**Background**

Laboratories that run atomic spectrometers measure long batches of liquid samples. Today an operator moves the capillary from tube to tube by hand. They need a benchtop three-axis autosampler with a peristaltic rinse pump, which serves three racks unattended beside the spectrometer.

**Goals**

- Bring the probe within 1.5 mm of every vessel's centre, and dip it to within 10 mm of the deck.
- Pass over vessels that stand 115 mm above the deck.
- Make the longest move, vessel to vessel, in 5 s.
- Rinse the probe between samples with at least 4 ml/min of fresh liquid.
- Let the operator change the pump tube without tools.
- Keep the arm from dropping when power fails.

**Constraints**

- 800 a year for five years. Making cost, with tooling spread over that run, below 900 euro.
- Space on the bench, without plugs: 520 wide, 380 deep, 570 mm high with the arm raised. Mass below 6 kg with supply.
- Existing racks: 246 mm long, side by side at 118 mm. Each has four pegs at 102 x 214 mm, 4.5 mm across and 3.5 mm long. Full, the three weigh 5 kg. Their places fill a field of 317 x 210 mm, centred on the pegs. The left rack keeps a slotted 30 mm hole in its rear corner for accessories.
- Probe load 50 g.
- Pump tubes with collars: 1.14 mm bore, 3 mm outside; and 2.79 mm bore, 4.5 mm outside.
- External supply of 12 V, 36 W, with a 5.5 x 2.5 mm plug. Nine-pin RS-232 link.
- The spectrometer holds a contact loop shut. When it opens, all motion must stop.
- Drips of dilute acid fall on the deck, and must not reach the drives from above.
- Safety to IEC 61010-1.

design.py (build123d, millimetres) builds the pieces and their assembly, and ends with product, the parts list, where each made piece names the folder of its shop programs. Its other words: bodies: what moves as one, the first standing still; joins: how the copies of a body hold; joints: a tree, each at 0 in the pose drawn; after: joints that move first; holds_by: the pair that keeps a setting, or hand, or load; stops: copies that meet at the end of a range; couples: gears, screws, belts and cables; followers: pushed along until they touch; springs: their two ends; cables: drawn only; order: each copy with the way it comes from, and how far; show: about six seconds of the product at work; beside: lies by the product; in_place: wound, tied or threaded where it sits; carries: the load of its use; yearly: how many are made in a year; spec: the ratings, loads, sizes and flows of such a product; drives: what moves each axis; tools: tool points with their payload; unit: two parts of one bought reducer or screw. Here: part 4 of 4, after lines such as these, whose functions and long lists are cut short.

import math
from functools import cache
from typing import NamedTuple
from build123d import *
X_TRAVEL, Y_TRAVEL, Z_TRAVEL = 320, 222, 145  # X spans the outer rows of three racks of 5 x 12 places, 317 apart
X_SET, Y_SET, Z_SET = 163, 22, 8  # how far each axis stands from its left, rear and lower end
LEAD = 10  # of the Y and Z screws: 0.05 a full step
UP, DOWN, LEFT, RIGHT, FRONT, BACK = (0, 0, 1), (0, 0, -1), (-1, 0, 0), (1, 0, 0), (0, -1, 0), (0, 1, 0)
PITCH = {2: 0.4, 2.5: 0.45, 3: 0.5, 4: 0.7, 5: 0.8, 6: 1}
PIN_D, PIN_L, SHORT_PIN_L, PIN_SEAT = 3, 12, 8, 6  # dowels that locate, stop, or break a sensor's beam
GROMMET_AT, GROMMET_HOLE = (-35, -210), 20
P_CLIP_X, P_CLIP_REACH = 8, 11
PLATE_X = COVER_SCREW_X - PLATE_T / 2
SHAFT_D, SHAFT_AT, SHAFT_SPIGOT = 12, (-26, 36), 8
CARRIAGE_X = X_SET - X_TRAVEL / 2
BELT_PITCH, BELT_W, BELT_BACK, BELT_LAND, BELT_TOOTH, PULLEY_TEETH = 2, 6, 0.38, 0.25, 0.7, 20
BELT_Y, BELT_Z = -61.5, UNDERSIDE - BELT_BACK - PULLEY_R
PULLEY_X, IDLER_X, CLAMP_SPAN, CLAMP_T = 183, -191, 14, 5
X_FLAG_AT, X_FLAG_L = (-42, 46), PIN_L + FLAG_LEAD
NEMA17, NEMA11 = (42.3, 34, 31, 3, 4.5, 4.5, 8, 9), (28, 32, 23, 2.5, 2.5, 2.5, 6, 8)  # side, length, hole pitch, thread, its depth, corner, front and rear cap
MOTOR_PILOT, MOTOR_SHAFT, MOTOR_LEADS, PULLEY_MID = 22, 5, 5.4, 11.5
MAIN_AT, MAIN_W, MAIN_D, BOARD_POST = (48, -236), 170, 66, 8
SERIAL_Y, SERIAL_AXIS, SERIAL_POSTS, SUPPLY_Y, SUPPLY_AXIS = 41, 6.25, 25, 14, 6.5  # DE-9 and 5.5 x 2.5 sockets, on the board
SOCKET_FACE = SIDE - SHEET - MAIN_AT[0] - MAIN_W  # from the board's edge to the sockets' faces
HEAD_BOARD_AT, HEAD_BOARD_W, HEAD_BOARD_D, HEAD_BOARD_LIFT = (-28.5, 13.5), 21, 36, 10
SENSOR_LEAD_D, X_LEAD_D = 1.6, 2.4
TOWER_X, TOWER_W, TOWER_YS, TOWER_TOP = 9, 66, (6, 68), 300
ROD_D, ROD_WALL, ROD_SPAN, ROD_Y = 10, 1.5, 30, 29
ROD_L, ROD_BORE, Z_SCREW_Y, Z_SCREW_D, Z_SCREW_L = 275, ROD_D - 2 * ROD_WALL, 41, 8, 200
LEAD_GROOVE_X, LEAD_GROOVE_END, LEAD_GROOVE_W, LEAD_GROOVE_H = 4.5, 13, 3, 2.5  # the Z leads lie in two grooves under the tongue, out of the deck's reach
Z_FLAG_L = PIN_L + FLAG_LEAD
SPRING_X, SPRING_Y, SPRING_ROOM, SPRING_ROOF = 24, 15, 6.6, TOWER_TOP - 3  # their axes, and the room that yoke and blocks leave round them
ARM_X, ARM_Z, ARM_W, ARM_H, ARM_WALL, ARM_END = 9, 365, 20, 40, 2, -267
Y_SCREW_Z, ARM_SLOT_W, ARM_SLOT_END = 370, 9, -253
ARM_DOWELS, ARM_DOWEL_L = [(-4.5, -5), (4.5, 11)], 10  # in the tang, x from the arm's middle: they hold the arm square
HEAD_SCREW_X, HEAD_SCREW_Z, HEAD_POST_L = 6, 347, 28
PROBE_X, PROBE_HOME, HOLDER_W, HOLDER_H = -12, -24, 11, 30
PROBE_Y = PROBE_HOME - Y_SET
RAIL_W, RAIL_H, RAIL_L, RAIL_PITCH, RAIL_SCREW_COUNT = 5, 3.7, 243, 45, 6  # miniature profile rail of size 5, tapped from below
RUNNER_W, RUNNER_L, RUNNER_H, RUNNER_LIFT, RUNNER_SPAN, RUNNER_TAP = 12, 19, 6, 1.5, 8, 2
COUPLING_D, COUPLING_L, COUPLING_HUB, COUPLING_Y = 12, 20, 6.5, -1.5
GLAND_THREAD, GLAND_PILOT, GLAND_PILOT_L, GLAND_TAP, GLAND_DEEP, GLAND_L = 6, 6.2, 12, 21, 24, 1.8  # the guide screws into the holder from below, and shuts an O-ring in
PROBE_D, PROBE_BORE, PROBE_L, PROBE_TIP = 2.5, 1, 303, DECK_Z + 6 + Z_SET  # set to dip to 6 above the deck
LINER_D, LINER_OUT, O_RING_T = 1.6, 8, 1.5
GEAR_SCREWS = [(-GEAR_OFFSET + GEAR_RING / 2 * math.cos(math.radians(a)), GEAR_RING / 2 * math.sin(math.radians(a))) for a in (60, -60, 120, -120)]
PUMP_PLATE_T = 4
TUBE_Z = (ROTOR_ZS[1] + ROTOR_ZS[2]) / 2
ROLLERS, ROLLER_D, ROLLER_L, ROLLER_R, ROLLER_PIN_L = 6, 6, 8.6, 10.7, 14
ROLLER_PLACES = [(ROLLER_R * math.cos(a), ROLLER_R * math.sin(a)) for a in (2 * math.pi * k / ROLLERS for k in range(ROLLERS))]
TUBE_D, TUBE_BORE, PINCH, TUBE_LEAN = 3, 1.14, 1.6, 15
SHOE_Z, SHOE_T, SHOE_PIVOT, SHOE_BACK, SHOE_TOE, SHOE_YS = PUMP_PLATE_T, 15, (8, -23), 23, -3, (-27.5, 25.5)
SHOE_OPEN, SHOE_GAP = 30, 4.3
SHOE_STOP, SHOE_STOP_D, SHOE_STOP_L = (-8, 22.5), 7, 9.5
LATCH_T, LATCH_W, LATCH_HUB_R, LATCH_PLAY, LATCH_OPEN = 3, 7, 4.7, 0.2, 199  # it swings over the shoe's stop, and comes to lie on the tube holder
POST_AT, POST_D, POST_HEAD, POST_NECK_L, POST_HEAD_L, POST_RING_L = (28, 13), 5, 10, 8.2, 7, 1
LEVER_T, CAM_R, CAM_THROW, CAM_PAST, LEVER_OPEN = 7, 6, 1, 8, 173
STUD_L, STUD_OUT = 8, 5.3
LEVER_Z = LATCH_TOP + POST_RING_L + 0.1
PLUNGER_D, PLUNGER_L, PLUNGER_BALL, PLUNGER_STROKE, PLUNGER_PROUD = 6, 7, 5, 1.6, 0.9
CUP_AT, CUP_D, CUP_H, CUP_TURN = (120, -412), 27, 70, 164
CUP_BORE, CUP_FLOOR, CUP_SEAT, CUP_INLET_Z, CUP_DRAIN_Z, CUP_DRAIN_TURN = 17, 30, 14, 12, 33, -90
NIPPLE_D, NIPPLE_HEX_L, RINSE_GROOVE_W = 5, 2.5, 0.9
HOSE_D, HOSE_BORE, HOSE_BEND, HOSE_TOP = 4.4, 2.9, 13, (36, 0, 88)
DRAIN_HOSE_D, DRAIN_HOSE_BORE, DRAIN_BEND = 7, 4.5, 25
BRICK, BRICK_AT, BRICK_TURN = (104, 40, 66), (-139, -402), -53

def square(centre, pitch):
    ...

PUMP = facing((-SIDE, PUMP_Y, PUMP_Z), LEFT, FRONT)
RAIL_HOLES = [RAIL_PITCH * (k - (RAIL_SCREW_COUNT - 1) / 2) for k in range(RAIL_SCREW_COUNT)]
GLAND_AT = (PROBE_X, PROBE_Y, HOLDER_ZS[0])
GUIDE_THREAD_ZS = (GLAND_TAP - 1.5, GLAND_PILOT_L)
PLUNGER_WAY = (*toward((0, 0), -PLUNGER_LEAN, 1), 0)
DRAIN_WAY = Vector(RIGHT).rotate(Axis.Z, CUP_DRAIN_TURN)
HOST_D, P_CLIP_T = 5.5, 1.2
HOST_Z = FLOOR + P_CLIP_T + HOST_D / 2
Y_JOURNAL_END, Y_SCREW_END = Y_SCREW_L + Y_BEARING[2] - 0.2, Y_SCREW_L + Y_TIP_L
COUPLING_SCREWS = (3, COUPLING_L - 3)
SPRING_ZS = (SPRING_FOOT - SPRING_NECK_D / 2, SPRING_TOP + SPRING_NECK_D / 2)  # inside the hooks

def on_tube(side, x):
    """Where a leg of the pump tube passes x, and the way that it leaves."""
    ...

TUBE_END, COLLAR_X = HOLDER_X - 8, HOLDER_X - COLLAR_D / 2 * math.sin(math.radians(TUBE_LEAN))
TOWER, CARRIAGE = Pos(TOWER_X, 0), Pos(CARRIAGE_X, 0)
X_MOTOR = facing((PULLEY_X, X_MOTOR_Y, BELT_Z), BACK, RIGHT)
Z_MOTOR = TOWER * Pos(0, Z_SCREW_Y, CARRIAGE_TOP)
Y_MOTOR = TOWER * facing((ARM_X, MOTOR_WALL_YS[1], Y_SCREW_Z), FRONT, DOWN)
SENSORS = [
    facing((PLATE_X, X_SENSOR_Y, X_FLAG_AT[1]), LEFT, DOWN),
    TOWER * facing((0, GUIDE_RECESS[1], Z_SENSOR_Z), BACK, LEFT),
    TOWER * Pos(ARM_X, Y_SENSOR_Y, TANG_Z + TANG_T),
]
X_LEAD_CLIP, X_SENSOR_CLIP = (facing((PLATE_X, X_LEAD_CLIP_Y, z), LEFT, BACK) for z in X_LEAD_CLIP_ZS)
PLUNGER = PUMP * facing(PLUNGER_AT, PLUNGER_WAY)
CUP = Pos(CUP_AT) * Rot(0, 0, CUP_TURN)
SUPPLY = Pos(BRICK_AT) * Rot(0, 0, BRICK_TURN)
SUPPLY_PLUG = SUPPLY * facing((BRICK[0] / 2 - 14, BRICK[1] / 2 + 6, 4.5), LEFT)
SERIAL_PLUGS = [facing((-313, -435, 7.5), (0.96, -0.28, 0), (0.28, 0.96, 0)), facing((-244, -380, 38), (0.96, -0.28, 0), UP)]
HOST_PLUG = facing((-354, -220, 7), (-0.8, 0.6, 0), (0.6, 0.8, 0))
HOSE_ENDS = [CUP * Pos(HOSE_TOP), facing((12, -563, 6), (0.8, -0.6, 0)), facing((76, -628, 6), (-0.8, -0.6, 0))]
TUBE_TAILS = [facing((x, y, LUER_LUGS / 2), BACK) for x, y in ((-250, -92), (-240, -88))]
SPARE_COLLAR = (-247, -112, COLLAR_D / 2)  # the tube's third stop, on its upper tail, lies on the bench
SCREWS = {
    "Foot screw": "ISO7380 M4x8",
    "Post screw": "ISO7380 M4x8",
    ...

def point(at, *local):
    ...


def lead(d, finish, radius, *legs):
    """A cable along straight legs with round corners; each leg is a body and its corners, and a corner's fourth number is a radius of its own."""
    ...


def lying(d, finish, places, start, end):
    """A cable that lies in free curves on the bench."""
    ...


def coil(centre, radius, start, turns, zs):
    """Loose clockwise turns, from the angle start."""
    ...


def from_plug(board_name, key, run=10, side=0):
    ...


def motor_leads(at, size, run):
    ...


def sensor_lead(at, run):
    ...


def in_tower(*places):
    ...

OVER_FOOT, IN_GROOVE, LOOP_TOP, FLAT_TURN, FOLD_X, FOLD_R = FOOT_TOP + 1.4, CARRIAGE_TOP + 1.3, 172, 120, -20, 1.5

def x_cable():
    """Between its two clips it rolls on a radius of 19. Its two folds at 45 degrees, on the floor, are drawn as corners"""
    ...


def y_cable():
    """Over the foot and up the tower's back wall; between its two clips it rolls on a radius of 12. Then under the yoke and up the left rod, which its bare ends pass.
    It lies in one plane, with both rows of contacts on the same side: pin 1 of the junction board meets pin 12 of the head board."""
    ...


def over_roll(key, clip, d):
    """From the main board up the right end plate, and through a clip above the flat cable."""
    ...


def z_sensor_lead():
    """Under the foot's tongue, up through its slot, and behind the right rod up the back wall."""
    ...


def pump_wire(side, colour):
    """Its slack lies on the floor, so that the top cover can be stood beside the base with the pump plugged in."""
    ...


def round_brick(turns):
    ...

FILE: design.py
# Supply: 12 V 3 A from the external supply, through the barrel socket, a 3 A fuse and a reverse diode; 5 V 0.1 A from the main board's regulator.
# X motor: driver U4, 1 A a phase, its own lead. Z motor: driver U5, 1 A a phase; Y motor: driver U6, 0.6 A a phase; both over the X cable
#   (1 A a way, the Z phases on two ways each) and the junction board; Y then over the Y cable (0.5 A a way, each phase on two) and the head board.
# Pump motor: two wires, 0.4 A running and 2 A stalled; a resettable fuse of 0.75 A, Q1 from the controller, Q2 from the stop loop and a shunt
#   by which the controller sees a jam lie in series, with a freewheel diode.
# Home sensors: 5 V 15 mA each, to three inputs of the controller; X direct, Z over the X cable, Y over both flat cables.
# There are no brakes, encoders or stop button. The spectrometer holds a loop on the dark lead shut; opened, broken or unplugged,
#   it takes the enable off all three drivers and cuts the pump, whatever the controller does.
CABLES = [
    lead(X_LEAD_D, "grey plastic", 7.5, ("base", *over_roll("X motor", X_LEAD_CLIP, X_LEAD_D), *motor_leads(X_MOTOR, NEMA17, 8.6))),
    lead(SENSOR_LEAD_D, "grey plastic", 5.5, ("base", *over_roll("X sensor", X_SENSOR_CLIP, SENSOR_LEAD_D), (PLATE_X - 4, -74, 60), *sensor_lead(SENSORS[0], 8))),
    pump_wire(1, "red plastic"),
    pump_wire(-1, "black plastic"),
    x_cable(),
    y_cable(),
    lead(2, "grey plastic", 6.2, ("tower", *from_plug("junction", "Z motor", 12), *in_tower((-22, -90, IN_GROOVE), (-LEAD_GROOVE_X, -62, IN_GROOVE), (-LEAD_GROOVE_X, LEAD_GROOVE_END, IN_GROOVE)), *motor_leads(Z_MOTOR, NEMA17, Z_SCREW_Y - NEMA17[0] / 2 - LEAD_GROOVE_END))),
    z_sensor_lead(),
    lead(2.2, "grey plastic", 6.7, ("arm", *from_plug("head", "Y motor", 7.1), *motor_leads(Y_MOTOR, NEMA11, 3))),
    lead(SENSOR_LEAD_D, "grey plastic", 5, ("arm", *from_plug("head", "Y sensor", 5), *in_tower((-12.5, 56.5, 359), (-8.5, 36, 359), (-8.5, 20, 359)), *sensor_lead(SENSORS[2], 10))),
    lying(HOST_D, "#6b625a plastic", [point(HOST_PLUG, 0, 0, 0), (-340, -240, 6), (-356, -259, 4), *coil((-384, -206), 60, -90, 4.5, (3.5, 36)), (-300, -104, 20), (-235, -62, 3), (-180, -66, 3), (-135, -150, 3), (-85, GROMMET_AT[1], 3), (GROMMET_AT[0] - 22, GROMMET_AT[1], 3), (*GROMMET_AT, 11), (GROMMET_AT[0] + 20, GROMMET_AT[1], 18), (P_CLIP_X - 6, GROMMET_AT[1], HOST_Z), (P_CLIP_X + 6, GROMMET_AT[1], HOST_Z), from_plug("main", "host")[0]], (0.8, -0.6, 0), RIGHT),
    lying(5, "#d8d6d2 plastic", [point(SERIAL_PLUGS[0], 0, 0, 1), *coil((-324, -378), 46, -135, 4.5, (3, 36)), point(SERIAL_PLUGS[1], 0, 0, 1)], (-0.96, 0.28, 0), (0.96, -0.28, 0)),
    lying(3.2, "black plastic", [point(SUPPLY, -BRICK[0] / 2 - 10, 0, BRICK[2] / 2), point(SUPPLY, -BRICK[0] / 2 - 26, -14, 38), point(SUPPLY, -BRICK[0] / 2 - 14, -29, 43), *round_brick(3), point(SUPPLY, -40, -30, 58), point(SUPPLY, 38, -28, 26), point(SUPPLY, 56, -11, 17), point(SUPPLY, 55, 15, 8), point(SUPPLY_PLUG, 0, 0, 0)], point(Rot(0, 0, BRICK_TURN), -1, 0, 0), point(Rot(0, 0, BRICK_TURN), -1, 0, 0)),
    lying(TUBE_D, "#e8e2b0 plastic", [point(PUMP, *on_tube(1, TUBE_END)[0]), (-238, -152, 26), (-245, -124, 4), SPARE_COLLAR, point(TUBE_TAILS[0], 0, 0, -5)], (0, 0.97, -0.26), BACK),
    lying(TUBE_D, "#e8e2b0 plastic", [point(PUMP, *on_tube(-1, TUBE_END)[0]), (-232, -150, 30), (-236, -118, 10), point(TUBE_TAILS[1], 0, 0, -5)], (0, 0.97, 0.26), BACK),
    lying(HOSE_D, "clear", [point(HOSE_ENDS[1], 0, 0, -6), (-42, -522, 7), (-84, -494, 12), (-110, -512, 18), (-88, -548, 20), (-36, -556, 18), (-4, -532, 15), (-5, -467, 16), (4, -430, 26), (50, -384, 30), (92, -388, 40), (88, -440, 42), (104, -505, 16), (114, -565, 4), (106, -606, 4), point(HOSE_ENDS[2], 0, 0, -6)], (-0.8, 0.6, 0), (-0.8, -0.6, 0)),
]


# ================================================================ product
def copies(name, *numbers):
    return [f"{name}-{n}" for n in numbers or (1,)]


def run(name, count):
    return copies(name, *range(1, count + 1))


def made(material, finish, folder, **more):
    return {"folder": folder, "material": material, "finish": finish, **more}


def bought(name, material, finish, grams, **more):
    return {"bought": name, "material": material, "finish": finish, "grams": grams, **more}


def thread(d, start, end, male=False):
    return {"male": male, "d": d, "pitch": PITCH[d], "from": list(start), "to": list(end)}


def motor_threads(size):
    return [thread(size[3], (*at, 0), (*at, -size[4])) for at in square((0, 0), size[2])]


def put(names, way=UP, travel=40, **more):
    return {"put": [n if n[0] == "@" or n[-1].isdigit() else n + "-1" for n in ([names] if isinstance(names, str) else names)], "from": list(way), "travel": travel, **more}


def first(*names):
    return {"put": [n + "-1" for n in names]}


def group(name, *steps):
    return {"group": name, "steps": list(steps)}


def joined(how, host, *names):
    return [[name, host, how] for name in names]


GREY, PAINT, BLACK = "#d6d8dd plastic", "#d6d8dd paint", "black plastic"
ALUMINIUM, SHEET_ALUMINIUM, ACETAL, STAINLESS = "aluminium 6061-T6", "aluminium 5052-H32", "acetal (POM)", "stainless steel 303"
X_STEPPER = "NEMA stepper motor 17, 42 x 34, D shaft 5, 0.26 N m, 1.5 A, 2.1 ohm, 2.6 mH"
Z_STEPPER = "lead screw stepper motor 42 x 34, 0.26 N m, 1.5 A, 2.1 ohm, 2.6 mH, coated screw 8 x 200 of 10 mm lead, with nut"
Y_STEPPER = "NEMA stepper motor 11, 28 x 32, D shaft 5, 0.06 N m"
Y_SCREW_SET = "lead screw 6 mm, 10 mm lead, PTFE coated, with machined ends and acetal nut"
Y_GUIDE = "miniature profile rail guide, size 5, stainless: tapped rail 243 long with one long runner"
PLUNGER_NAME = "press-in ball plunger 6 x 7, knurled, heavy spring, stroke 1.6, 12 to 20 N"
GEAR_MOTOR_NAME = "DC gear motor 12 V 5 W, 37 round, 30 to 1, 100 rpm, 0.35 N m"
IDLER_NAME = "idler pulley GT2, 20 teeth, on two stainless ball bearings of 3 mm bore"
PUMP_TUBE_NAME = "three-stop PVC pump tube, 1.14 bore"
BUSH_MATERIAL = "filled pa6 with solid lubricant"
NIPPLE_THREAD = thread(NIPPLE_D, (0, 0, 0), (0, 0, -NIPPLE_D), True)
OUT = list(LEFT)  # out of the pump's wall
PLUNGER_OUT = point(Location((0, 0, 0), PUMP.orientation), *PLUNGER_WAY)
CUP_PLACE = (-155, -36)  # in use the rinse cup stands in the left rack's rear corner place, a slotted hole of 30, which passes its nipples

product = {
    "name": "Three-axis autosampler with rinse pump",
    "yearly": 800,
    "pieces": {
        "Chassis": made(SHEET_ALUMINIUM, PAINT, "chassis"),
        "Top cover": made("ABS", GREY, "top_cover"),
        "Side panel": made("ABS", GREY, "side_panel"),
        "End plate": made(ALUMINIUM, "aluminium", "end_plate"),
        "X shaft": made(STAINLESS, "ground steel", "x_shaft"),
        "Guide shaft": made(STAINLESS, "ground steel", "guide_shaft"),
        "Motor bracket": made(SHEET_ALUMINIUM, "aluminium", "motor_bracket"),
        "Idler bracket": made(SHEET_ALUMINIUM, "aluminium", "idler_bracket"),
        "Main board": made("FR4", "green plastic", "main_board"),
        "Junction board": made("FR4", "green plastic", "junction_board"),
        "X carriage": made(ALUMINIUM, "aluminium", "x_carriage"),
        "Guide slider": made(ACETAL, "white plastic", "guide_slider"),
        "Tower foot": made(ALUMINIUM, "aluminium", "tower_foot"),
        "Tower body": made("aluminium 6063-T6", "#dcdde0 paint", "tower_body"),
        "Tower front": made("ABS", "#93a9df plastic", "tower_front"),
        "Guide block": made(ACETAL, "dark grey plastic", "guide_block"),
        "Top block": made(ACETAL, "dark grey plastic", "top_block"),
        "Lift rod": made("stainless steel 304", "ground steel", "lift_rod"),
        "Yoke": made(ALUMINIUM, "aluminium", "yoke"),
        "Head block": made(ALUMINIUM, "aluminium", "head_block"),
        "Head cover": made("ABS", GREY, "head_cover"),
        "Arm": made("aluminium 6063-T6", PAINT, "arm", inside="black anodised aluminium"),
        "Arm clamp": made(ALUMINIUM, "aluminium", "arm_clamp"),
        "Arm cap": made(ACETAL, "#c4c4ca plastic", "arm_cap"),
        "Probe carriage": made(ACETAL, BLACK, "probe_carriage", threads=[thread(GLAND_THREAD, *[(*GLAND_AT[:2], GLAND_AT[2] + z) for z in (GLAND_PILOT_L, GLAND_TAP)])]),
        "Probe guide": made("PP", "#dcdcda plastic", "probe_guide", threads=[thread(GLAND_THREAD, *[(0, 0, z) for z in GUIDE_THREAD_ZS], True)]),
        "Pump plate": made(ALUMINIUM, "black anodised aluminium", "pump_plate"),
        "Pump rotor": made(ALUMINIUM, "aluminium", "pump_rotor"),
        "Pump roller": made(ACETAL, "white plastic", "pump_roller"),
        "Pump shoe": made(ACETAL, BLACK, "pump_shoe"),
        "Pump lever": made(ACETAL, BLACK, "pump_lever"),
        "Lever post": made(STAINLESS, "stainless steel", "lever_post"),
        "Tube holder": made(SHEET_ALUMINIUM, "aluminium", "tube_holder"),
        "Rinse cup": made("PP", "#ebebe6 plastic", "rinse_cup"),
        "Rinse tube": made("PP", "#ebebe6 plastic", "rinse_tube"),
        "Latch link": made("stainless steel 304", "stainless steel", "latch_link"),
        "Head board": made("FR4", "green plastic", "head_board"),
        "Deck beam": made("stainless steel 304", "stainless steel", "deck_beam"),
        **{name: {"bought": size, "finish": "blackened steel" if name == "Stop screw" else "stainless steel"} for name, size in SCREWS.items()},
        **{name: {"bought": f"ISO2338 {PIN_D}x{length}"} for name, length in (("X flag", X_FLAG_L), ("Z flag", Z_FLAG_L), ("Locating dowel", PIN_L), ("Block dowel", SHORT_PIN_L), ("Arm dowel", ARM_DOWEL_L), ("Shoe pin", SHORT_PIN_L))},
        "Roller pin": {"bought": f"ISO2338 {PIN_D}x{ROLLER_PIN_L}", "finish": "stainless steel"},
        "Clinch nut M4": {"bought": "CLINCH M4"},
        "Clinch nut M3": {"bought": "CLINCH M3"},
        "Board post": {"bought": f"STANDOFF M3x{BOARD_POST}"},
        "Shoe pivot": bought("spacer sleeve 3.2 x 4.5 x 12.5", "stainless steel", "stainless steel", 0.8),
        "Latch pivot": bought("spacer sleeve 3.2 x 4.5 x 3.2", "stainless steel", "stainless steel", 0.2),
        "Lever stud": {"bought": f"ROD M3x{STUD_L}", "finish": "stainless steel"},
        "Probe O-ring": {"bought": "ORING 2.5x1.5"},
        "Z bearing outer ring": {"bought": "BEARING 688"},
        "Z bearing inner ring": {"bought": "BEARING 688"},
        "Y bearing outer ring": {"bought": "BEARING 684"},
        "Y bearing inner ring": {"bought": "BEARING 684"},
        "Y bearing nut": {"bought": "ISO4032 M3", "finish": "stainless steel"},
        "Y keeper washer": bought("large washer ISO 7093 M3", "stainless steel", "stainless steel", 0.35),
        "Y rail": bought(Y_GUIDE, "stainless steel 420", "ground steel", 32, threads=[thread(2.5, (0, y, 0), (0, y, RAIL_H)) for y in RAIL_HOLES]),
        "Y runner": bought(Y_GUIDE, "stainless steel 420", "ground steel", 4.5, threads=[thread(2, (s * RUNNER_SPAN / 2, 0, RUNNER_H), (s * RUNNER_SPAN / 2, 0, RUNNER_H - RUNNER_TAP)) for s in (-1, 1)]),
        "Inlet hose": bought("clear PVC hose 2.9 x 4.4", "soft PVC rubber", "clear", 1, tube=HOSE_D, flexible=True),
        "Drain hose": bought("clear PVC hose 4.5 x 7", "soft PVC rubber", "clear", 11, tube=DRAIN_HOSE_D, flexible=True),
        "Nameplate": bought("self-adhesive polyester nameplate 50 x 32", "PET", "#1c2029 plastic", 0.6),
        "Warning label": bought("self-adhesive warning label, 16 round", "PET", "#f5c028 plastic", 0.1),
        "Rubber foot": bought("rubber foot 20 x 10 with a moulded-in washer, for M4", "rubber", "black rubber", 3.4),
        "Deck post": bought("hexagon spacer M4 x 50, tapped at both ends", "aluminium", "aluminium", 5, threads=[thread(4, (0, 0, 0), (0, 0, 10))]),
        "Head post": bought("hexagon spacer M3 x 28, with a stud", "brass", "nickel", 6, threads=[thread(3, (0, 0, HEAD_POST_L), (0, 0, HEAD_POST_L - 7.5)), thread(3, (0, 0, 0), (0, 0, -6), True)]),
        "Head board post": bought("hexagon spacer M3 x 10, with a stud", "brass", "nickel", 2.1, threads=[thread(3, (0, 0, HEAD_BOARD_LIFT), (0, 0, HEAD_BOARD_LIFT - 7.5)), thread(3, (0, 0, 0), (0, 0, -6), True)]),
        "Jack post": bought("D-sub jack post M3", "brass", "nickel", 1, threads=[thread(3, (0, 0, 0), (0, 0, -6), True)]),
        "Grommet": bought("EPDM cable grommet 20 x 15 for 1.5 sheet", "rubber EPDM", "black rubber", 1.7, flexible=True),
        "Lead clip": bought("nylon P-clip for a 5.5 mm lead, M4", "PA6", BLACK, 0.6),
        "Flat cable clip": bought("rubber-lined nylon clip for a 17 mm flat cable, for two M3 screws", "PA6", "white plastic", 0.7),
        "Y cable clip": bought("rubber-lined nylon clip for a 6.5 mm flat cable, for one M3 screw", "PA6", "white plastic", 0.4),
        "Motor lead clip": bought("self-adhesive nylon cable clip 10 x 8, for a 2.4 mm lead", "PA6", "white plastic", 0.1),
        "Sensor lead clip": bought("self-adhesive nylon cable clip 10 x 8, for a 1.6 mm lead", "PA6", "white plastic", 0.1),
        "Shaft washer": bought("large washer ISO 7093 M4", "stainless steel", "stainless steel", 0.8),
        "Keeper washer": bought("large or penny washer M4, 16 x 1.2", "stainless steel", "stainless steel", 1.8),
        "Idler spacer": bought("aluminium round spacer M3 x 3, plain, outside 6", "aluminium", "aluminium", 0.2),
        "Cable tie": bought("cable tie 2.5 x 160, nylon, 80 N", "PA6", BLACK, 0.4, flexible=True),
        "X buffer": bought("EPDM buffer sleeve 12 x 20 x 6", "rubber EPDM", "black rubber", 1.4),
        "Upper buffer": bought("EPDM washer 10 x 13 x 2", "rubber EPDM", "black rubber", 0.3),
        "Lower buffer": bought("self-adhesive EPDM bumper 8 x 9", "rubber EPDM", "black rubber", 0.5),
        "Wiper": bought("snap-in rod wiper 10 x 16 x 2.6 / 4.1 with one thin lip, low friction, EPDM 70 Shore A", "rubber EPDM", "black rubber", 0.35),
        "X motor": bought(X_STEPPER, "die-cast aluminium", "aluminium", 53.2, threads=motor_threads(NEMA17)),
        "X motor stator": bought(X_STEPPER, "laminated steel", "black paint", 162.6),
        "X motor shaft": bought(X_STEPPER, STAINLESS, "ground steel", 4.1),
        "Z motor": bought(Z_STEPPER, "die-cast aluminium", "aluminium", 53.2, threads=motor_threads(NEMA17)),
        "Z motor stator": bought(Z_STEPPER, "laminated steel", "black paint", 162.6),
        "Z screw": bought(Z_STEPPER, STAINLESS, "blackened steel", 67),
        "Z nut": bought(Z_STEPPER, ACETAL, BLACK, 2.2),
        "Y motor": bought(Y_STEPPER, "die-cast aluminium", "aluminium", 19.2, threads=motor_threads(NEMA11)),
        "Y motor stator": bought(Y_STEPPER, "laminated steel", "black paint", 87.3),
        "Y motor shaft": bought(Y_STEPPER, STAINLESS, "ground steel", 3.5),
        "Y screw": bought(Y_SCREW_SET, STAINLESS, "blackened steel", 48, threads=[thread(3, (0, 0, Y_JOURNAL_END), (0, 0, Y_SCREW_END), True)]),
        "Y nut": bought(Y_SCREW_SET, ACETAL, BLACK, 1.7),
        "Coupling": bought("flexible beam coupling 5 to 5, 12 x 20, with set screws", "aluminium", "aluminium", 4.4, threads=[thread(3, (0, MOTOR_SHAFT / 2, z), (0, COUPLING_D / 2, z)) for z in COUPLING_SCREWS]),
        "Pulley": bought("timing pulley GT2, 20 teeth, 6 mm belt, bore 5", "aluminium 6061", "aluminium", 6, threads=[thread(3, (2.5, 0, 3.5), (8, 0, 3.5)), thread(3, (0, 2.5, 3.5), (0, 8, 3.5))]),
        "Idler hub": bought(IDLER_NAME, "stainless steel 420", "ground steel", 1.5),
        "Idler wheel": bought(IDLER_NAME, "aluminium 6061", "aluminium", 3.5),
        "Belt": bought("timing belt round-tooth 2 mm, 6 wide, endless, 788 long, 394 teeth", "rubber", "black rubber", 5.8, flexible=True),
        "Belt clamp": bought("toothed clamping plate for a 6 mm GT2 belt, tapped M3", "aluminium", "aluminium", 5.3, threads=[thread(3, (0, s * CLAMP_SPAN / 2, 0), (0, s * CLAMP_SPAN / 2, -CLAMP_T)) for s in (-1, 1)]),
        "X bush": bought("flanged plain bush 12 x 14 x 15, flange 20, plastic", BUSH_MATERIAL, "dark grey plastic", 1.1),
        "Z bush": bought("flanged plain bush 10 x 12 x 10, flange 18, plastic", BUSH_MATERIAL, "dark grey plastic", 0.7),
        "Spring pin": bought("grooved pin with a neck, DIN 1469, 3 x 20", STAINLESS, "stainless steel", 1.1),
        "Balance spring": bought("extension spring 0.7 x 10 x 76 with two hooks, 88 coils, 0.03 N/mm, initial tension 1 N", "stainless spring steel 301", "stainless steel", 7.9, flexible=True),
        "Home sensor": bought("slotted light barrier, 6 mm gap, 5 V 15 mA, with three-core lead", "PC", BLACK, 2),
        "Junction spacer": bought("nylon spacer 3.2 x 6 x 3", "PA6", "white plastic", 0.1),
        "Serial socket": bought("D-sub socket, 9 ways, right angle, for boards", "steel", "nickel", 8, threads=[thread(3, (s * SERIAL_POSTS / 2, SOCKET_FACE, SERIAL_AXIS), (s * SERIAL_POSTS / 2, SOCKET_FACE - 6, SERIAL_AXIS)) for s in (-1, 1)]),
        "Supply socket": bought("barrel socket for boards, 5.5 x 2.5, 24 V 5 A", "PBT", BLACK, 2),
        "Flat cable socket": bought("flat cable socket, 16 ways, 1 mm pitch, 1 A a way", "PA6", "#e8dfc8 plastic", 0.6),
        "Y cable socket": bought("flat cable socket, 12 ways, 0.5 mm pitch, 0.5 A a way", "PA6", "#e8dfc8 plastic", 0.2),
        **{f"{name} header": bought(f"wire-to-board header, 2 mm pitch, {ways} ways, side entry, 2 A", "PA6", "#e8dfc8 plastic", 0.3) for name, ways in (("Motor", 4), ("Sensor", 3), ("Pump", 2), ("Host", 6))},
        **{f"{name} plug": bought(f"keyed crimp plug, 2 mm pitch, {ways} ways, 2 A", "PA6", "white plastic", 0.3) for name, ways in (("Motor", 4), ("Sensor", 3), ("Pump", 2), ("Host lead", 6))},
        "Probe": bought("sample probe 2.5 x 1 x 303: rigid carbon-fibre epoxy tube, with a pale coat and a PTFE liner", "carbon-fibre epoxy", "#e6e6e2 plastic", 2),
        "Pump motor": bought(GEAR_MOTOR_NAME, "steel", "zinc steel", 158, threads=[thread(3, (*at, 0), (*at, -3)) for at in GEAR_SCREWS]),
        "Pump motor shaft": bought(GEAR_MOTOR_NAME, "steel", "steel", 7),
        "Shoe plunger": bought(PLUNGER_NAME, "stainless steel", "stainless steel", 0.6),
        "Plunger ball": bought(PLUNGER_NAME, "stainless steel 420", "ground steel", 0.5),
        "Shoe stop": bought("spacer sleeve 3.2 x 7 x 9.5", "aluminium", "black anodised aluminium", 0.8),
        "Lever spacer": {"bought": "ISO7089 M5", "finish": "stainless steel"},
        "Pump tube": bought(PUMP_TUBE_NAME, "soft PVC rubber", "#e8e2b0 plastic", 0.8, tube=TUBE_D, flexible=True),
        "Tube collar": bought(PUMP_TUBE_NAME, "PVC", "#b8283a plastic", 0.1),
        "Inlet nipple": bought("barbed nipple M5, for 3 mm hose", "PP", "white plastic", 0.2, threads=[NIPPLE_THREAD]),
        "Drain nipple": bought("barbed nipple M5, for 4.5 mm hose", "PP", "white plastic", 0.2, threads=[NIPPLE_THREAD]),
        "Hose connector": bought("male Luer connector with a barb for 3 mm hose", "PP", "white plastic", 0.5),
        "Tube adapter": bought("female Luer connector with a 1.6 mm barb, for pump tube", "PP", "white plastic", 0.2),
        "Power supply": bought("desktop power supply 100-240 V to 12 V 3 A, with its cord", "ABS", "#26262a plastic", 260),
        "Supply plug": bought("barrel plug 5.5 x 2.5, moulded on the supply's cord", "PVC", BLACK, 5),
        "Serial plug": bought("D-sub plug, 9 ways, in a hood, on the serial lead", "ABS", "#9a9a9e plastic", 18),
        "Spectrometer plug": bought("D-sub plug, 15 ways, in a hood, on the spectrometer's lead", "ABS", "#26262a plastic", 30),
    },

    "bodies": {
        "base": ["Chassis-1"],
        "tower": [
            "X carriage-1", *run("X bush", 2), "X flag-1", *run("Locating dowel", 2), "Guide slider-1", *run("Slider screw", 2), "Belt clamp-1", *run("Clamp screw", 2),
            "Junction board-1", *run("Junction spacer", 2), *run("Junction screw", 2), "Flat cable socket-2", "Y cable socket-1", "Motor header-2", "Motor plug-2", "Sensor header-2", "Sensor plug-2",
            "Flat cable clip-2", "Y cable clip-1", *copies("Cable clip screw", 3, 4, 5), *copies("Sensor lead clip", 2, 3),
            "Tower foot-1", "Cable tie-1", *run("Tower bolt", 4), "Tower body-1", *run("Body screw", 4), *run("Block screw", 4), *run("Block dowel", 4), "Tower front-1", *run("Front screw", 2),
            "Z motor-1", "Z motor stator-1", *run("Z motor screw", 4), "Lower buffer-1", "Guide block-1", "Top block-1", *run("Z bush", 4), *run("Wiper", 2),
            *run("Keeper washer", 2), *run("Keeper screw", 2), "Z bearing outer ring-1", *run("Spring pin", 2), *run("Balance spring", 2), "Home sensor-2", "Sensor screw-2",
        ],
        "arm": [
            "Yoke-1", "Y cable clip-2", "Cable clip screw-6", "Z nut-1", *run("Z nut screw", 2), "Z flag-1", *run("Lift rod", 2), *copies("Spring pin", 3, 4), *run("Upper buffer", 2), *run("Rod screw", 4),
            "Head block-1", "Y motor-1", "Y motor stator-1", *run("Y motor screw", 4), *run("Head post", 2), "Head cover-1", *run("Head screw", 2), "Warning label-1",
            "Head board-1", *run("Head board post", 2), *copies("Board screw", 7, 8), "Y cable socket-2", "Motor header-3", "Motor plug-3", "Sensor header-3", "Sensor plug-3",
            "Arm-1", "Arm clamp-1", *run("Arm screw", 2), *run("Arm dowel", 2), "Y rail-1", *run("Rail screw", RAIL_SCREW_COUNT), "Home sensor-3", "Sensor screw-3",
            "Arm cap-1", *run("Cap screw", 2), "Y bearing outer ring-1", "Y keeper washer-1", "Y keeper screw-1",
        ],
        "probe": ["Probe carriage-1", "Y runner-1", *run("Runner screw", 2), "Y nut-1", *run("Y nut screw", 2), "Y flag-1", "Probe guide-1", "Probe-1", "Probe O-ring-1"],
        "X rotor": ["X motor shaft-1", "Pulley-1", *run("Pulley screw", 2)],
        "idler": ["Idler wheel-1"],
        "Z rotor": ["Z screw-1", "Z bearing inner ring-1"],
        "Y rotor": ["Y motor shaft-1", "Coupling-1", *run("Coupling screw", 2), "Y screw-1", "Y bearing inner ring-1", "Y bearing nut-1"],
        # Each roller spins on its own pin; they are listed with the rotor
        "pump rotor": ["Pump motor shaft-1", "Pump rotor-1", "Rotor screw-1", *run("Pump roller", ROLLERS), *run("Roller pin", ROLLERS)],
        "pump latch": ["Latch link-1", "Lever stud-1", "Lever post-1", "Lever spacer-1"],
        "pump lever": ["Pump lever-1"],
        "pump shoe": ["Pump shoe-1", "Shoe plunger-1"],
        "plunger ball": ["Plunger ball-1"],
    },
    "joins": [
        *joined("press", "Chassis-1", *run("Clinch nut M4", 5), *run("Clinch nut M3", 6), *run("Board post", 6)),
        *joined("snap", "Chassis-1", "Grommet-1"),
        *joined("glue", "Top cover-1", "Nameplate-1"),
        *joined("snap", "End plate-1", "Side panel-1"),
        *joined("glue", "End plate-2", "Motor lead clip-1", "Sensor lead clip-1"),
        *joined("press", "X shaft-1", *run("X buffer", 2)),
        *joined("press", "Idler bracket-1", "Clinch nut M3-7"),
        *joined("solder", "Main board-1", "Serial socket-1", "Supply socket-1", "Flat cable socket-1", "Motor header-1", "Sensor header-1", "Pump header-1", "Host header-1"),
        *joined("solder", "Junction board-1", "Flat cable socket-2", "Y cable socket-1", "Motor header-2", "Sensor header-2"),
        *joined("solder", "Head board-1", "Y cable socket-2", "Motor header-3", "Sensor header-3"),
        # The plugs are held by their headers' friction catches, and pull out by hand
        *[[f"{kind} plug-{n}", f"{kind} header-{n}", "press"] for kind in ("Motor", "Sensor") for n in (1, 2, 3)],
        ["Pump plug-1", "Pump header-1", "press"],
        ["Host lead plug-1", "Host header-1", "press"],
        *joined("press", "X carriage-1", *run("X bush", 2), "X flag-1", *run("Locating dowel", 2)),
        *joined("glue", "Tower foot-1", "Lower buffer-1", "Sensor lead clip-2"),
        *joined("glue", "Tower body-1", "Sensor lead clip-3"),
        *joined("tie", "Tower foot-1", "Cable tie-1"),
        *joined("press", "Tower body-1", *run("Block dowel", 4)),
        *joined("press", "Guide block-1", "Z bush-1", "Z bearing outer ring-1", *copies("Block dowel", 1, 2)),
        *joined("press", "Top block-1", "Z bush-3", *copies("Block dowel", 3, 4), *copies("Spring pin", 1, 2)),
        *joined("snap", "Top block-1", *run("Wiper", 2)),
        *joined("press", "Z screw-1", "Z bearing inner ring-1"),  # a light push fit on the thread's crests
        *joined("press", "Yoke-1", "Z flag-1", *copies("Spring pin", 3, 4)),
        *[[f"Upper buffer-{n}", f"Lift rod-{n}", "press"] for n in (1, 2)],
        *joined("press", "Head block-1", *run("Arm dowel", 2)),
        *joined("glue", "Head cover-1", "Warning label-1"),
        *joined("press", "Arm cap-1", "Y bearing outer ring-1"),
        *joined("press", "Probe O-ring-1", "Probe-1", "Probe carriage-1"),  # the probe is set by hand; if it strikes, it slips at a fifth of the load that buckles it
        *joined("press", "Pump plate-1", "Shoe pin-1"),
        *joined("press", "Pump rotor-1", *run("Roller pin", ROLLERS)),
        *joined("press", "Pump shoe-1", "Shoe plunger-1"),
        *joined("glue", "Pump tube-1", *run("Tube collar", 2)),
        *joined("press", "Rinse cup-1", "Rinse tube-1"),
        *joined("press", "Inlet hose-1", "Inlet nipple-1", "Hose connector-1"),
        *joined("press", "Drain hose-1", "Drain nipple-1"),
    ],
    "joints": [
        {"name": "X", "type": "slide", "on": "base", "moves": "tower", "at": [CARRIAGE_X, *SHAFT_AT], "axis": RIGHT, "range": [-X_SET, X_TRAVEL - X_SET]},
        {"name": "Z", "type": "slide", "on": "tower", "moves": "arm", "at": [TOWER_X, ROD_Y, TOWER_TOP], "axis": UP, "range": [-Z_SET, Z_TRAVEL - Z_SET]},
        {"name": "Y", "type": "slide", "on": "arm", "moves": "probe", "at": [TOWER_X + ARM_X, PROBE_Y, Y_SCREW_Z], "axis": FRONT, "range": [-Y_SET, Y_TRAVEL - Y_SET]},
        {"name": "X rotor", "type": "hinge", "on": "base", "moves": "X rotor", "at": [PULLEY_X, BELT_Y, BELT_Z], "axis": BACK},
        {"name": "idler", "type": "hinge", "on": "base", "moves": "idler", "at": [IDLER_X, BELT_Y, BELT_Z], "axis": BACK},
        {"name": "Z rotor", "type": "hinge", "on": "tower", "moves": "Z rotor", "at": point(Z_MOTOR, 0, 0, 0), "axis": UP},
        {"name": "Y rotor", "type": "hinge", "on": "arm", "moves": "Y rotor", "at": point(Y_MOTOR, 0, 0, 0), "axis": FRONT},
        {"name": "pump", "type": "hinge", "on": "base", "moves": "pump rotor", "at": point(PUMP, 0, 0, TUBE_Z), "axis": OUT},
        {"name": "pump latch", "type": "hinge", "on": "base", "moves": "pump latch", "at": point(PUMP, *SHOE_STOP, PUMP_PLATE_T), "axis": OUT, "range": [0, LATCH_OPEN], "after": {"pump lever": -LEVER_OPEN}, "holds_by": "hand"},
        {"name": "pump lever", "type": "hinge", "on": "pump latch", "moves": "pump lever", "at": point(PUMP, *POST_AT, LEVER_Z), "axis": OUT, "range": [-LEVER_OPEN, 0], "holds_by": ["Plunger ball-1", "Pump lever-1"]},
        {"name": "pump shoe", "type": "hinge", "on": "base", "moves": "pump shoe", "at": point(PUMP, *SHOE_PIVOT, SHOE_Z), "axis": OUT, "range": [-SHOE_OPEN, 0], "after": {"pump lever": -LEVER_OPEN, "pump latch": LATCH_OPEN}, "holds_by": ["Plunger ball-1", "Pump lever-1"]},
        {"name": "plunger ball", "type": "slide", "on": "pump shoe", "moves": "plunger ball", "at": point(PLUNGER, 0, 0, 0), "axis": PLUNGER_OUT, "range": [-PLUNGER_PROUD, PLUNGER_STROKE - PLUNGER_PROUD]},
    ],
    "followers": [{"joint": "plunger ball", "between": ["Plunger ball-1", "Pump lever-1"], "toward": 1}],
    "stops": [
        {"joint": "X", "at": -X_SET, "between": ["X bush-1", "X buffer-1"]},
        {"joint": "X", "at": X_TRAVEL - X_SET, "between": ["X bush-2", "X buffer-2"]},
        {"joint": "Z", "at": -Z_SET, "between": ["Yoke-1", "Lower buffer-1"]},
        {"joint": "Z", "at": Z_TRAVEL - Z_SET, "between": ["Upper buffer-1", "Z bush-1"]},
        {"joint": "Y", "at": -Y_SET, "between": ["Probe carriage-1", "Head block-1"]},
        {"joint": "Y", "at": Y_TRAVEL - Y_SET, "between": ["Probe carriage-1", "Arm cap-1"]},
        {"joint": "pump lever", "at": 0, "between": ["Pump lever-1", "Pump shoe-1"]},
        {"joint": "pump latch", "at": 0, "between": ["Latch link-1", "Pump shoe-1"]},
        {"joint": "pump latch", "at": LATCH_OPEN, "between": ["Latch link-1", "Tube holder-1"]},
        {"joint": "pump shoe", "at": -SHOE_OPEN, "between": ["Pump shoe-1", "Shoe pin-1"]},
    ],
    "couples": [
        {"follows": "X rotor", "drive": "X", "ratio": 360 / (PULLEY_TEETH * BELT_PITCH), "between": ["Pulley-1", "Belt clamp-1"], "belt": "Belt-1"},
        {"follows": "idler", "drive": "X rotor", "between": ["Idler wheel-1", "Pulley-1"], "belt": "Belt-1"},
        {"follows": "Z rotor", "drive": "Z", "ratio": -360 / LEAD, "between": ["Z screw-1", "Z nut-1"], "unit": True},
        {"follows": "Y rotor", "drive": "Y", "ratio": -360 / LEAD, "between": ["Y screw-1", "Y nut-1"], "unit": True},
    ],
    # At full speed: X 0.1 N m on a pulley of 6.4 mm radius; Z 0.065 N m and Y 0.02 N m on a 10 mm lead at 50%. The peaks are the holding torques at the set currents.
    # With friction and 1 m/s2, X needs 8 N and Y 2 N. The two springs lift with 2.2 N at the top and 10.9 N at the bottom, against the arm's 7.5 N.
    "drives": [
        {"joint": "X", "by": ["X motor-1", "X motor shaft-1"], "rated": 15, "peak": 30, "speed": 200, "brake": False},
        {"joint": "Z", "by": ["Z motor-1", "Z screw-1"], "rated": 20, "peak": 60, "speed": 150, "brake": False},
        {"joint": "Y", "by": ["Y motor-1", "Y motor shaft-1"], "rated": 6, "peak": 16, "speed": 150, "brake": False},
        {"joint": "pump", "by": ["Pump motor-1", "Pump motor shaft-1"], "rated": 0.35, "peak": 1.2, "speed": 600, "brake": False},
    ],
    "tools": [{"on": "Probe carriage-1", "at": [TOWER_X + PROBE_X, PROBE_Y, PROBE_TIP], "payload_kg": 0.05}],
    "springs": [{"copy": f"Balance spring-{n}", "from": ["tower", point(TOWER, x, SPRING_Y, SPRING_ZS[1])], "to": ["arm", point(TOWER, x, SPRING_Y, SPRING_ZS[0])]} for n, x in ((1, -SPRING_X), (2, SPRING_X))],
    "cables": CABLES,
    "order": [
        first("Chassis"),
        put(run("Clinch nut M4", 4)),
        put(["Clinch nut M4-5", *run("Clinch nut M3", 6), *run("Board post", 6)], DOWN),
        put("Grommet"),
        put(run("Rubber foot", 4), DOWN),
        put(run("Foot screw", 4), DOWN),
        put([*run("Deck post", 2), "Lead clip", "Flat cable clip"], UP, 60),
        put(run("Post screw", 2), DOWN),
        put(["Clip screw", *run("Cable clip screw", 2)]),
        group(
            "X guide",
            first("X carriage"),
            put("X bush-1", LEFT),
            put(["X bush-2", "X flag"], RIGHT),
            put(run("Locating dowel", 2)),
            put("Guide slider", DOWN),
            put(run("Slider screw", 2)),
            put(["X shaft", "Guide shaft"], LEFT, 460),
            put("X buffer-1", LEFT),
            put("X buffer-2", RIGHT),
            put("End plate-1", LEFT),
            put("End plate-2", RIGHT),
            put(copies("Shaft washer", 1, 2), LEFT),
            put(copies("Shaft screw", 1, 2), LEFT),
            put(copies("Shaft washer", 3, 4), RIGHT),
            put(copies("Shaft screw", 3, 4), RIGHT),
            put(["Home sensor-1", "Motor lead clip", "Sensor lead clip-1"], LEFT),
            put("Sensor screw-1", LEFT),
        ),
        put("@X guide", UP, 80),
        put(run("Plate screw", 4), DOWN),
        group(
            "X drive",
            first("X motor", "X motor stator", "X motor shaft"),
            put("Motor bracket", BACK),
            put(run("X motor screw", 4), BACK),
            put("Pulley", BACK),
            put("Pulley screw-1"),
            put("Pulley screw-2", LEFT),
        ),
        {"put": ["@X drive"], "path": [[-12, 0, 0], [0, 0, 80]]},
        group("tensioner", first("Idler bracket"), put("Clinch nut M3-7", FRONT), put("Idler spacer", BACK), put(["Idler hub", "Idler wheel"], BACK), put("Idler screw", BACK)),
        put("@tensioner", UP, 80),
        put(run("Bracket screw", 4), UP, 70),
        {"put": ["Belt-1"], "in_place": "threaded"},
        {"put": ["Belt clamp-1"], "path": [[0, 0, -2], [0, -25, 0], [40, 0, 0], [0, 0, 60]]},
        put(run("Clamp screw", 2)),
        group("controller", first("Main board"), put(["Serial socket", "Supply socket", "Flat cable socket-1", "Motor header-1", "Sensor header-1", "Pump header", "Host header"])),
        {"put": ["@controller"], "path": [[-10, 0, 0], [0, 0, 80]]},
        put(run("Board screw", 6), UP, 70),
        put(run("Jack post", 2), RIGHT),
        put(["Motor plug-1", "Sensor plug-1"], BACK, 10),
        put("Host lead plug", LEFT, 10),
        put(run("Junction spacer", 2)),
        group("junction", first("Junction board"), put(["Flat cable socket-2", "Y cable socket-1", "Motor header-2", "Sensor header-2"])),
        put("@junction"),
        put([*run("Junction screw", 2), "Flat cable clip-2"]),
        put(copies("Cable clip screw", 3, 4)),
        group(
            "tower",
            first("Tower foot"),
            put(["Z motor", "Z motor stator", "Z screw"], DOWN, 220),
            put(run("Z motor screw", 4)),
            put(["Lower buffer", "Y cable clip-1", "Sensor lead clip-2"]),
            put("Cable clip screw-5"),
            group(
                "lift",
                first("Yoke"),
                put("Z nut", DOWN),
                put(run("Z nut screw", 2), DOWN),
                put(["Z flag", *run("Lift rod", 2)]),
                put(["Rod screw-1", "Spring pin-3"], LEFT),
                put(["Rod screw-2", "Spring pin-4"], RIGHT),
                put(run("Upper buffer", 2), UP, 285),
                put("Y cable clip-2", BACK),  # the Y cable is pushed up the left rod first, on the bench
                put("Cable clip screw-6", BACK),
            ),
            put("@lift", UP, 230),
            group(
                "column",
                first("Tower body"),
                put("Sensor lead clip-3", FRONT),
                group("guide", first("Guide block"), put([*copies("Z bush", 1, 2), "Z bearing outer ring", "Z bearing inner ring"], DOWN), put("Keeper washer-1", DOWN), put("Keeper screw-1", DOWN), put("Home sensor-2", BACK), put("Sensor screw-2", BACK)),
                put("@guide", UP, 90),
                group("top", first("Top block"), put("Spring pin-1", LEFT), put("Spring pin-2", RIGHT), put(copies("Z bush", 3, 4), DOWN), put("Keeper washer-2", DOWN), put("Keeper screw-2", DOWN), put(run("Wiper", 2))),
                put("@top"),
                put(run("Block dowel", 4), BACK),
                put(run("Block screw", 4), BACK),
            ),
            put("@column", UP, 355),
            put(run("Body screw", 4), BACK),
            put(run("Balance spring", 2), FRONT),  # hooked on with the lift right up, where each pulls with 1 N
            put("Tower front", UP, 330),
            put(run("Front screw", 2), FRONT),
            group(
                "head",
                first("Head block"),
                put(run("Arm dowel", 2), DOWN),
                put(["Y motor", "Y motor stator", "Y motor shaft"], BACK),
                put(run("Y motor screw", 4), FRONT),
                put(run("Head post", 2), BACK),
                put(["Home sensor-3", *run("Head board post", 2)]),
                put("Sensor screw-3"),
                put("Coupling", FRONT),
                put("Coupling screw-2", LEFT),
                group("slide", first("Y rail", "Y runner"), put("Probe carriage"), put(run("Runner screw", 2)), put(["Y nut", "Y flag"], BACK), put(run("Y nut screw", 2), BACK)),
                group("boom", first("Arm"), put("@slide", BACK, 280), put(run("Rail screw", RAIL_SCREW_COUNT), DOWN)),
                {"put": ["@boom"], "path": [[0, 0, PIN_SEAT - ARM_DOWEL_L - 0.5], [0, -40, 0]]},
                put("Arm clamp", DOWN),
                put(run("Arm screw", 2), DOWN),
                group("Y drive", first("Y screw"), put(["Y bearing outer ring", "Y bearing inner ring"], FRONT), put("Y bearing nut", FRONT), put("Arm cap", FRONT), put("Y keeper washer", BACK), put("Y keeper screw", BACK)),
                put("@Y drive", FRONT, 290),
                put(run("Cap screw", 2), DOWN),
                put("Coupling screw-1", LEFT),
            ),
            put("@head"),
            put("Rod screw-3", LEFT),
            put("Rod screw-4", RIGHT),
            group("head board", first("Head board"), put(["Y cable socket-2", "Motor header-3", "Sensor header-3"])),
            put("@head board"),
            put(copies("Board screw", 7, 8)),
            put(["Motor plug-3", "Sensor plug-3"], BACK, 10),
            put("Head cover", UP, 70),
            put(run("Head screw", 2), BACK),
            put("Warning label", LEFT),
            {"put": ["Cable tie-1"], "in_place": "tied"},
        ),
        put("@tower", UP, 80),
        put(run("Tower bolt", 4)),
        {"put": ["Motor plug-2", "Sensor plug-2"], "path": [[0, 10, 0], [0, 0, 40]]},
        put("Deck beam"),
        put(run("Beam screw", 2)),
        group(
            "cover",
            first("Top cover"),
            put("Nameplate", FRONT),
            put(["Pump motor", "Pump motor shaft"], RIGHT),
            group("pump base", first("Pump plate"), put("Shoe pin", OUT)),
            put("@pump base", OUT),
            put(run("Pump screw", 2), OUT),
            put("Tube holder", OUT),
            put(run("Holder screw", 2), OUT),
            group("rotor", first("Pump rotor"), *[put(f"Pump roller-{n}", (0, -x / ROLLER_R, y / ROLLER_R)) for n, (x, y) in enumerate(ROLLER_PLACES, 1)], put(run("Roller pin", ROLLERS), RIGHT)),
            put("@rotor", OUT),
            put("Rotor screw"),
            {"put": ["Pump tube-1"], "in_place": "threaded"},
            *[put(f"Tube collar-{n}", point(Location((0, 0, 0), PUMP.orientation), *on_tube(s, COLLAR_X)[1]), 20) for n, s in ((1, 1), (2, -1))],
            put("Latch pivot", OUT),
            put("Latch link", OUT),
            put(["Shoe stop", "Lever stud"], OUT),
            put("Stop screw", OUT),
            group("shoe", first("Pump shoe"), put(["Shoe plunger", "Plunger ball"], PLUNGER_OUT)),
            put("@shoe", OUT),
            put("Shoe pivot", OUT),
            put("Pivot screw", OUT),
            put("Lever spacer", OUT),
            put("Pump lever", OUT),
            put("Lever post", OUT),
        ),
        put("Pump plug", LEFT, 10),  # with the cover standing beside the base
        put("@cover", UP, 90),
        put(run("Cover screw", 4)),
        put("Side panel", LEFT),
        put("Probe O-ring", DOWN),
        put("Probe guide", DOWN),
        put("Probe", UP, 325),
        group("rinse", first("Rinse cup"), put("Rinse tube", UP, 70), put("Inlet nipple", point(Rot(0, 0, CUP_TURN), 1, 0, 0)), put("Drain nipple", point(Rot(0, 0, CUP_TURN), *DRAIN_WAY))),
        put("@rinse"),
        put("Inlet hose", point(Rot(0, 0, CUP_TURN), 1, 0, 0), 15),
        put("Drain hose", point(Rot(0, 0, CUP_TURN), *DRAIN_WAY), 15),
        put(["Tube collar-3", *run("Hose connector", 3), *run("Tube adapter", 2), "Power supply", "Supply plug", *run("Serial plug", 2), "Spectrometer plug"]),
    ],
    "beside": ["Rinse cup-1", "Rinse tube-1", "Inlet nipple-1", "Drain nipple-1", "Inlet hose-1", "Drain hose-1", "Tube collar-3", *run("Hose connector", 3), *run("Tube adapter", 2), "Power supply-1", "Supply plug-1", "Serial plug-1", "Spectrometer plug-1"],
    "show": [
        {"move": {"Z": Z_TRAVEL - Z_SET}, "seconds": 1},
        {"move": {"X": 155, "Y": 190}, "seconds": 1.3},
        {"move": {"Z": 7}, "seconds": 0.9},
        {"move": {"Z": Z_TRAVEL - Z_SET}, "seconds": 0.9},
        {"move": {"X": CUP_PLACE[0] - TOWER_X - PROBE_X, "Y": PROBE_Y - CUP_PLACE[1]}, "seconds": 1.6},
        {"move": {"Z": 20, "pump": 540}, "seconds": 1},
    ],
    "carries": [{"on": ["Top cover-1"], "newtons": 50}],  # three full racks
    # The sampler's own 4000 g is an estimate; the supply, plugs and rinse cup beside it add about 350 g. Racks and vessels are labware, and left out.
    "spec": {
        "grams": 4350,
        "volts": 12,
        "watts": 36,
        "flows": [  # through the probe, to the spectrometer's own capillary; through the rinse cup; through the pump
            {"of": "water", "bar": 0, "in": point(TOWER, PROBE_X, PROBE_Y, PROBE_TIP + 1), "out": point(TOWER, PROBE_X, PROBE_Y, PROBE_TIP + PROBE_L + LINER_OUT - 1), "bore": 0.8},
            {"of": "water", "bar": 0, "in": point(HOSE_ENDS[0], 0, 0, 13), "out": point(CUP, *(DRAIN_WAY * (CUP_D / 2 + 8) + Vector(0, 0, CUP_DRAIN_Z))), "bore": 1.5},
            {"of": "water", "bar": 0.5, "in": point(PUMP, *on_tube(-1, TUBE_END + 1)[0]), "out": point(PUMP, *on_tube(1, TUBE_END + 1)[0]), "bore": 1},
        ],
    },
}
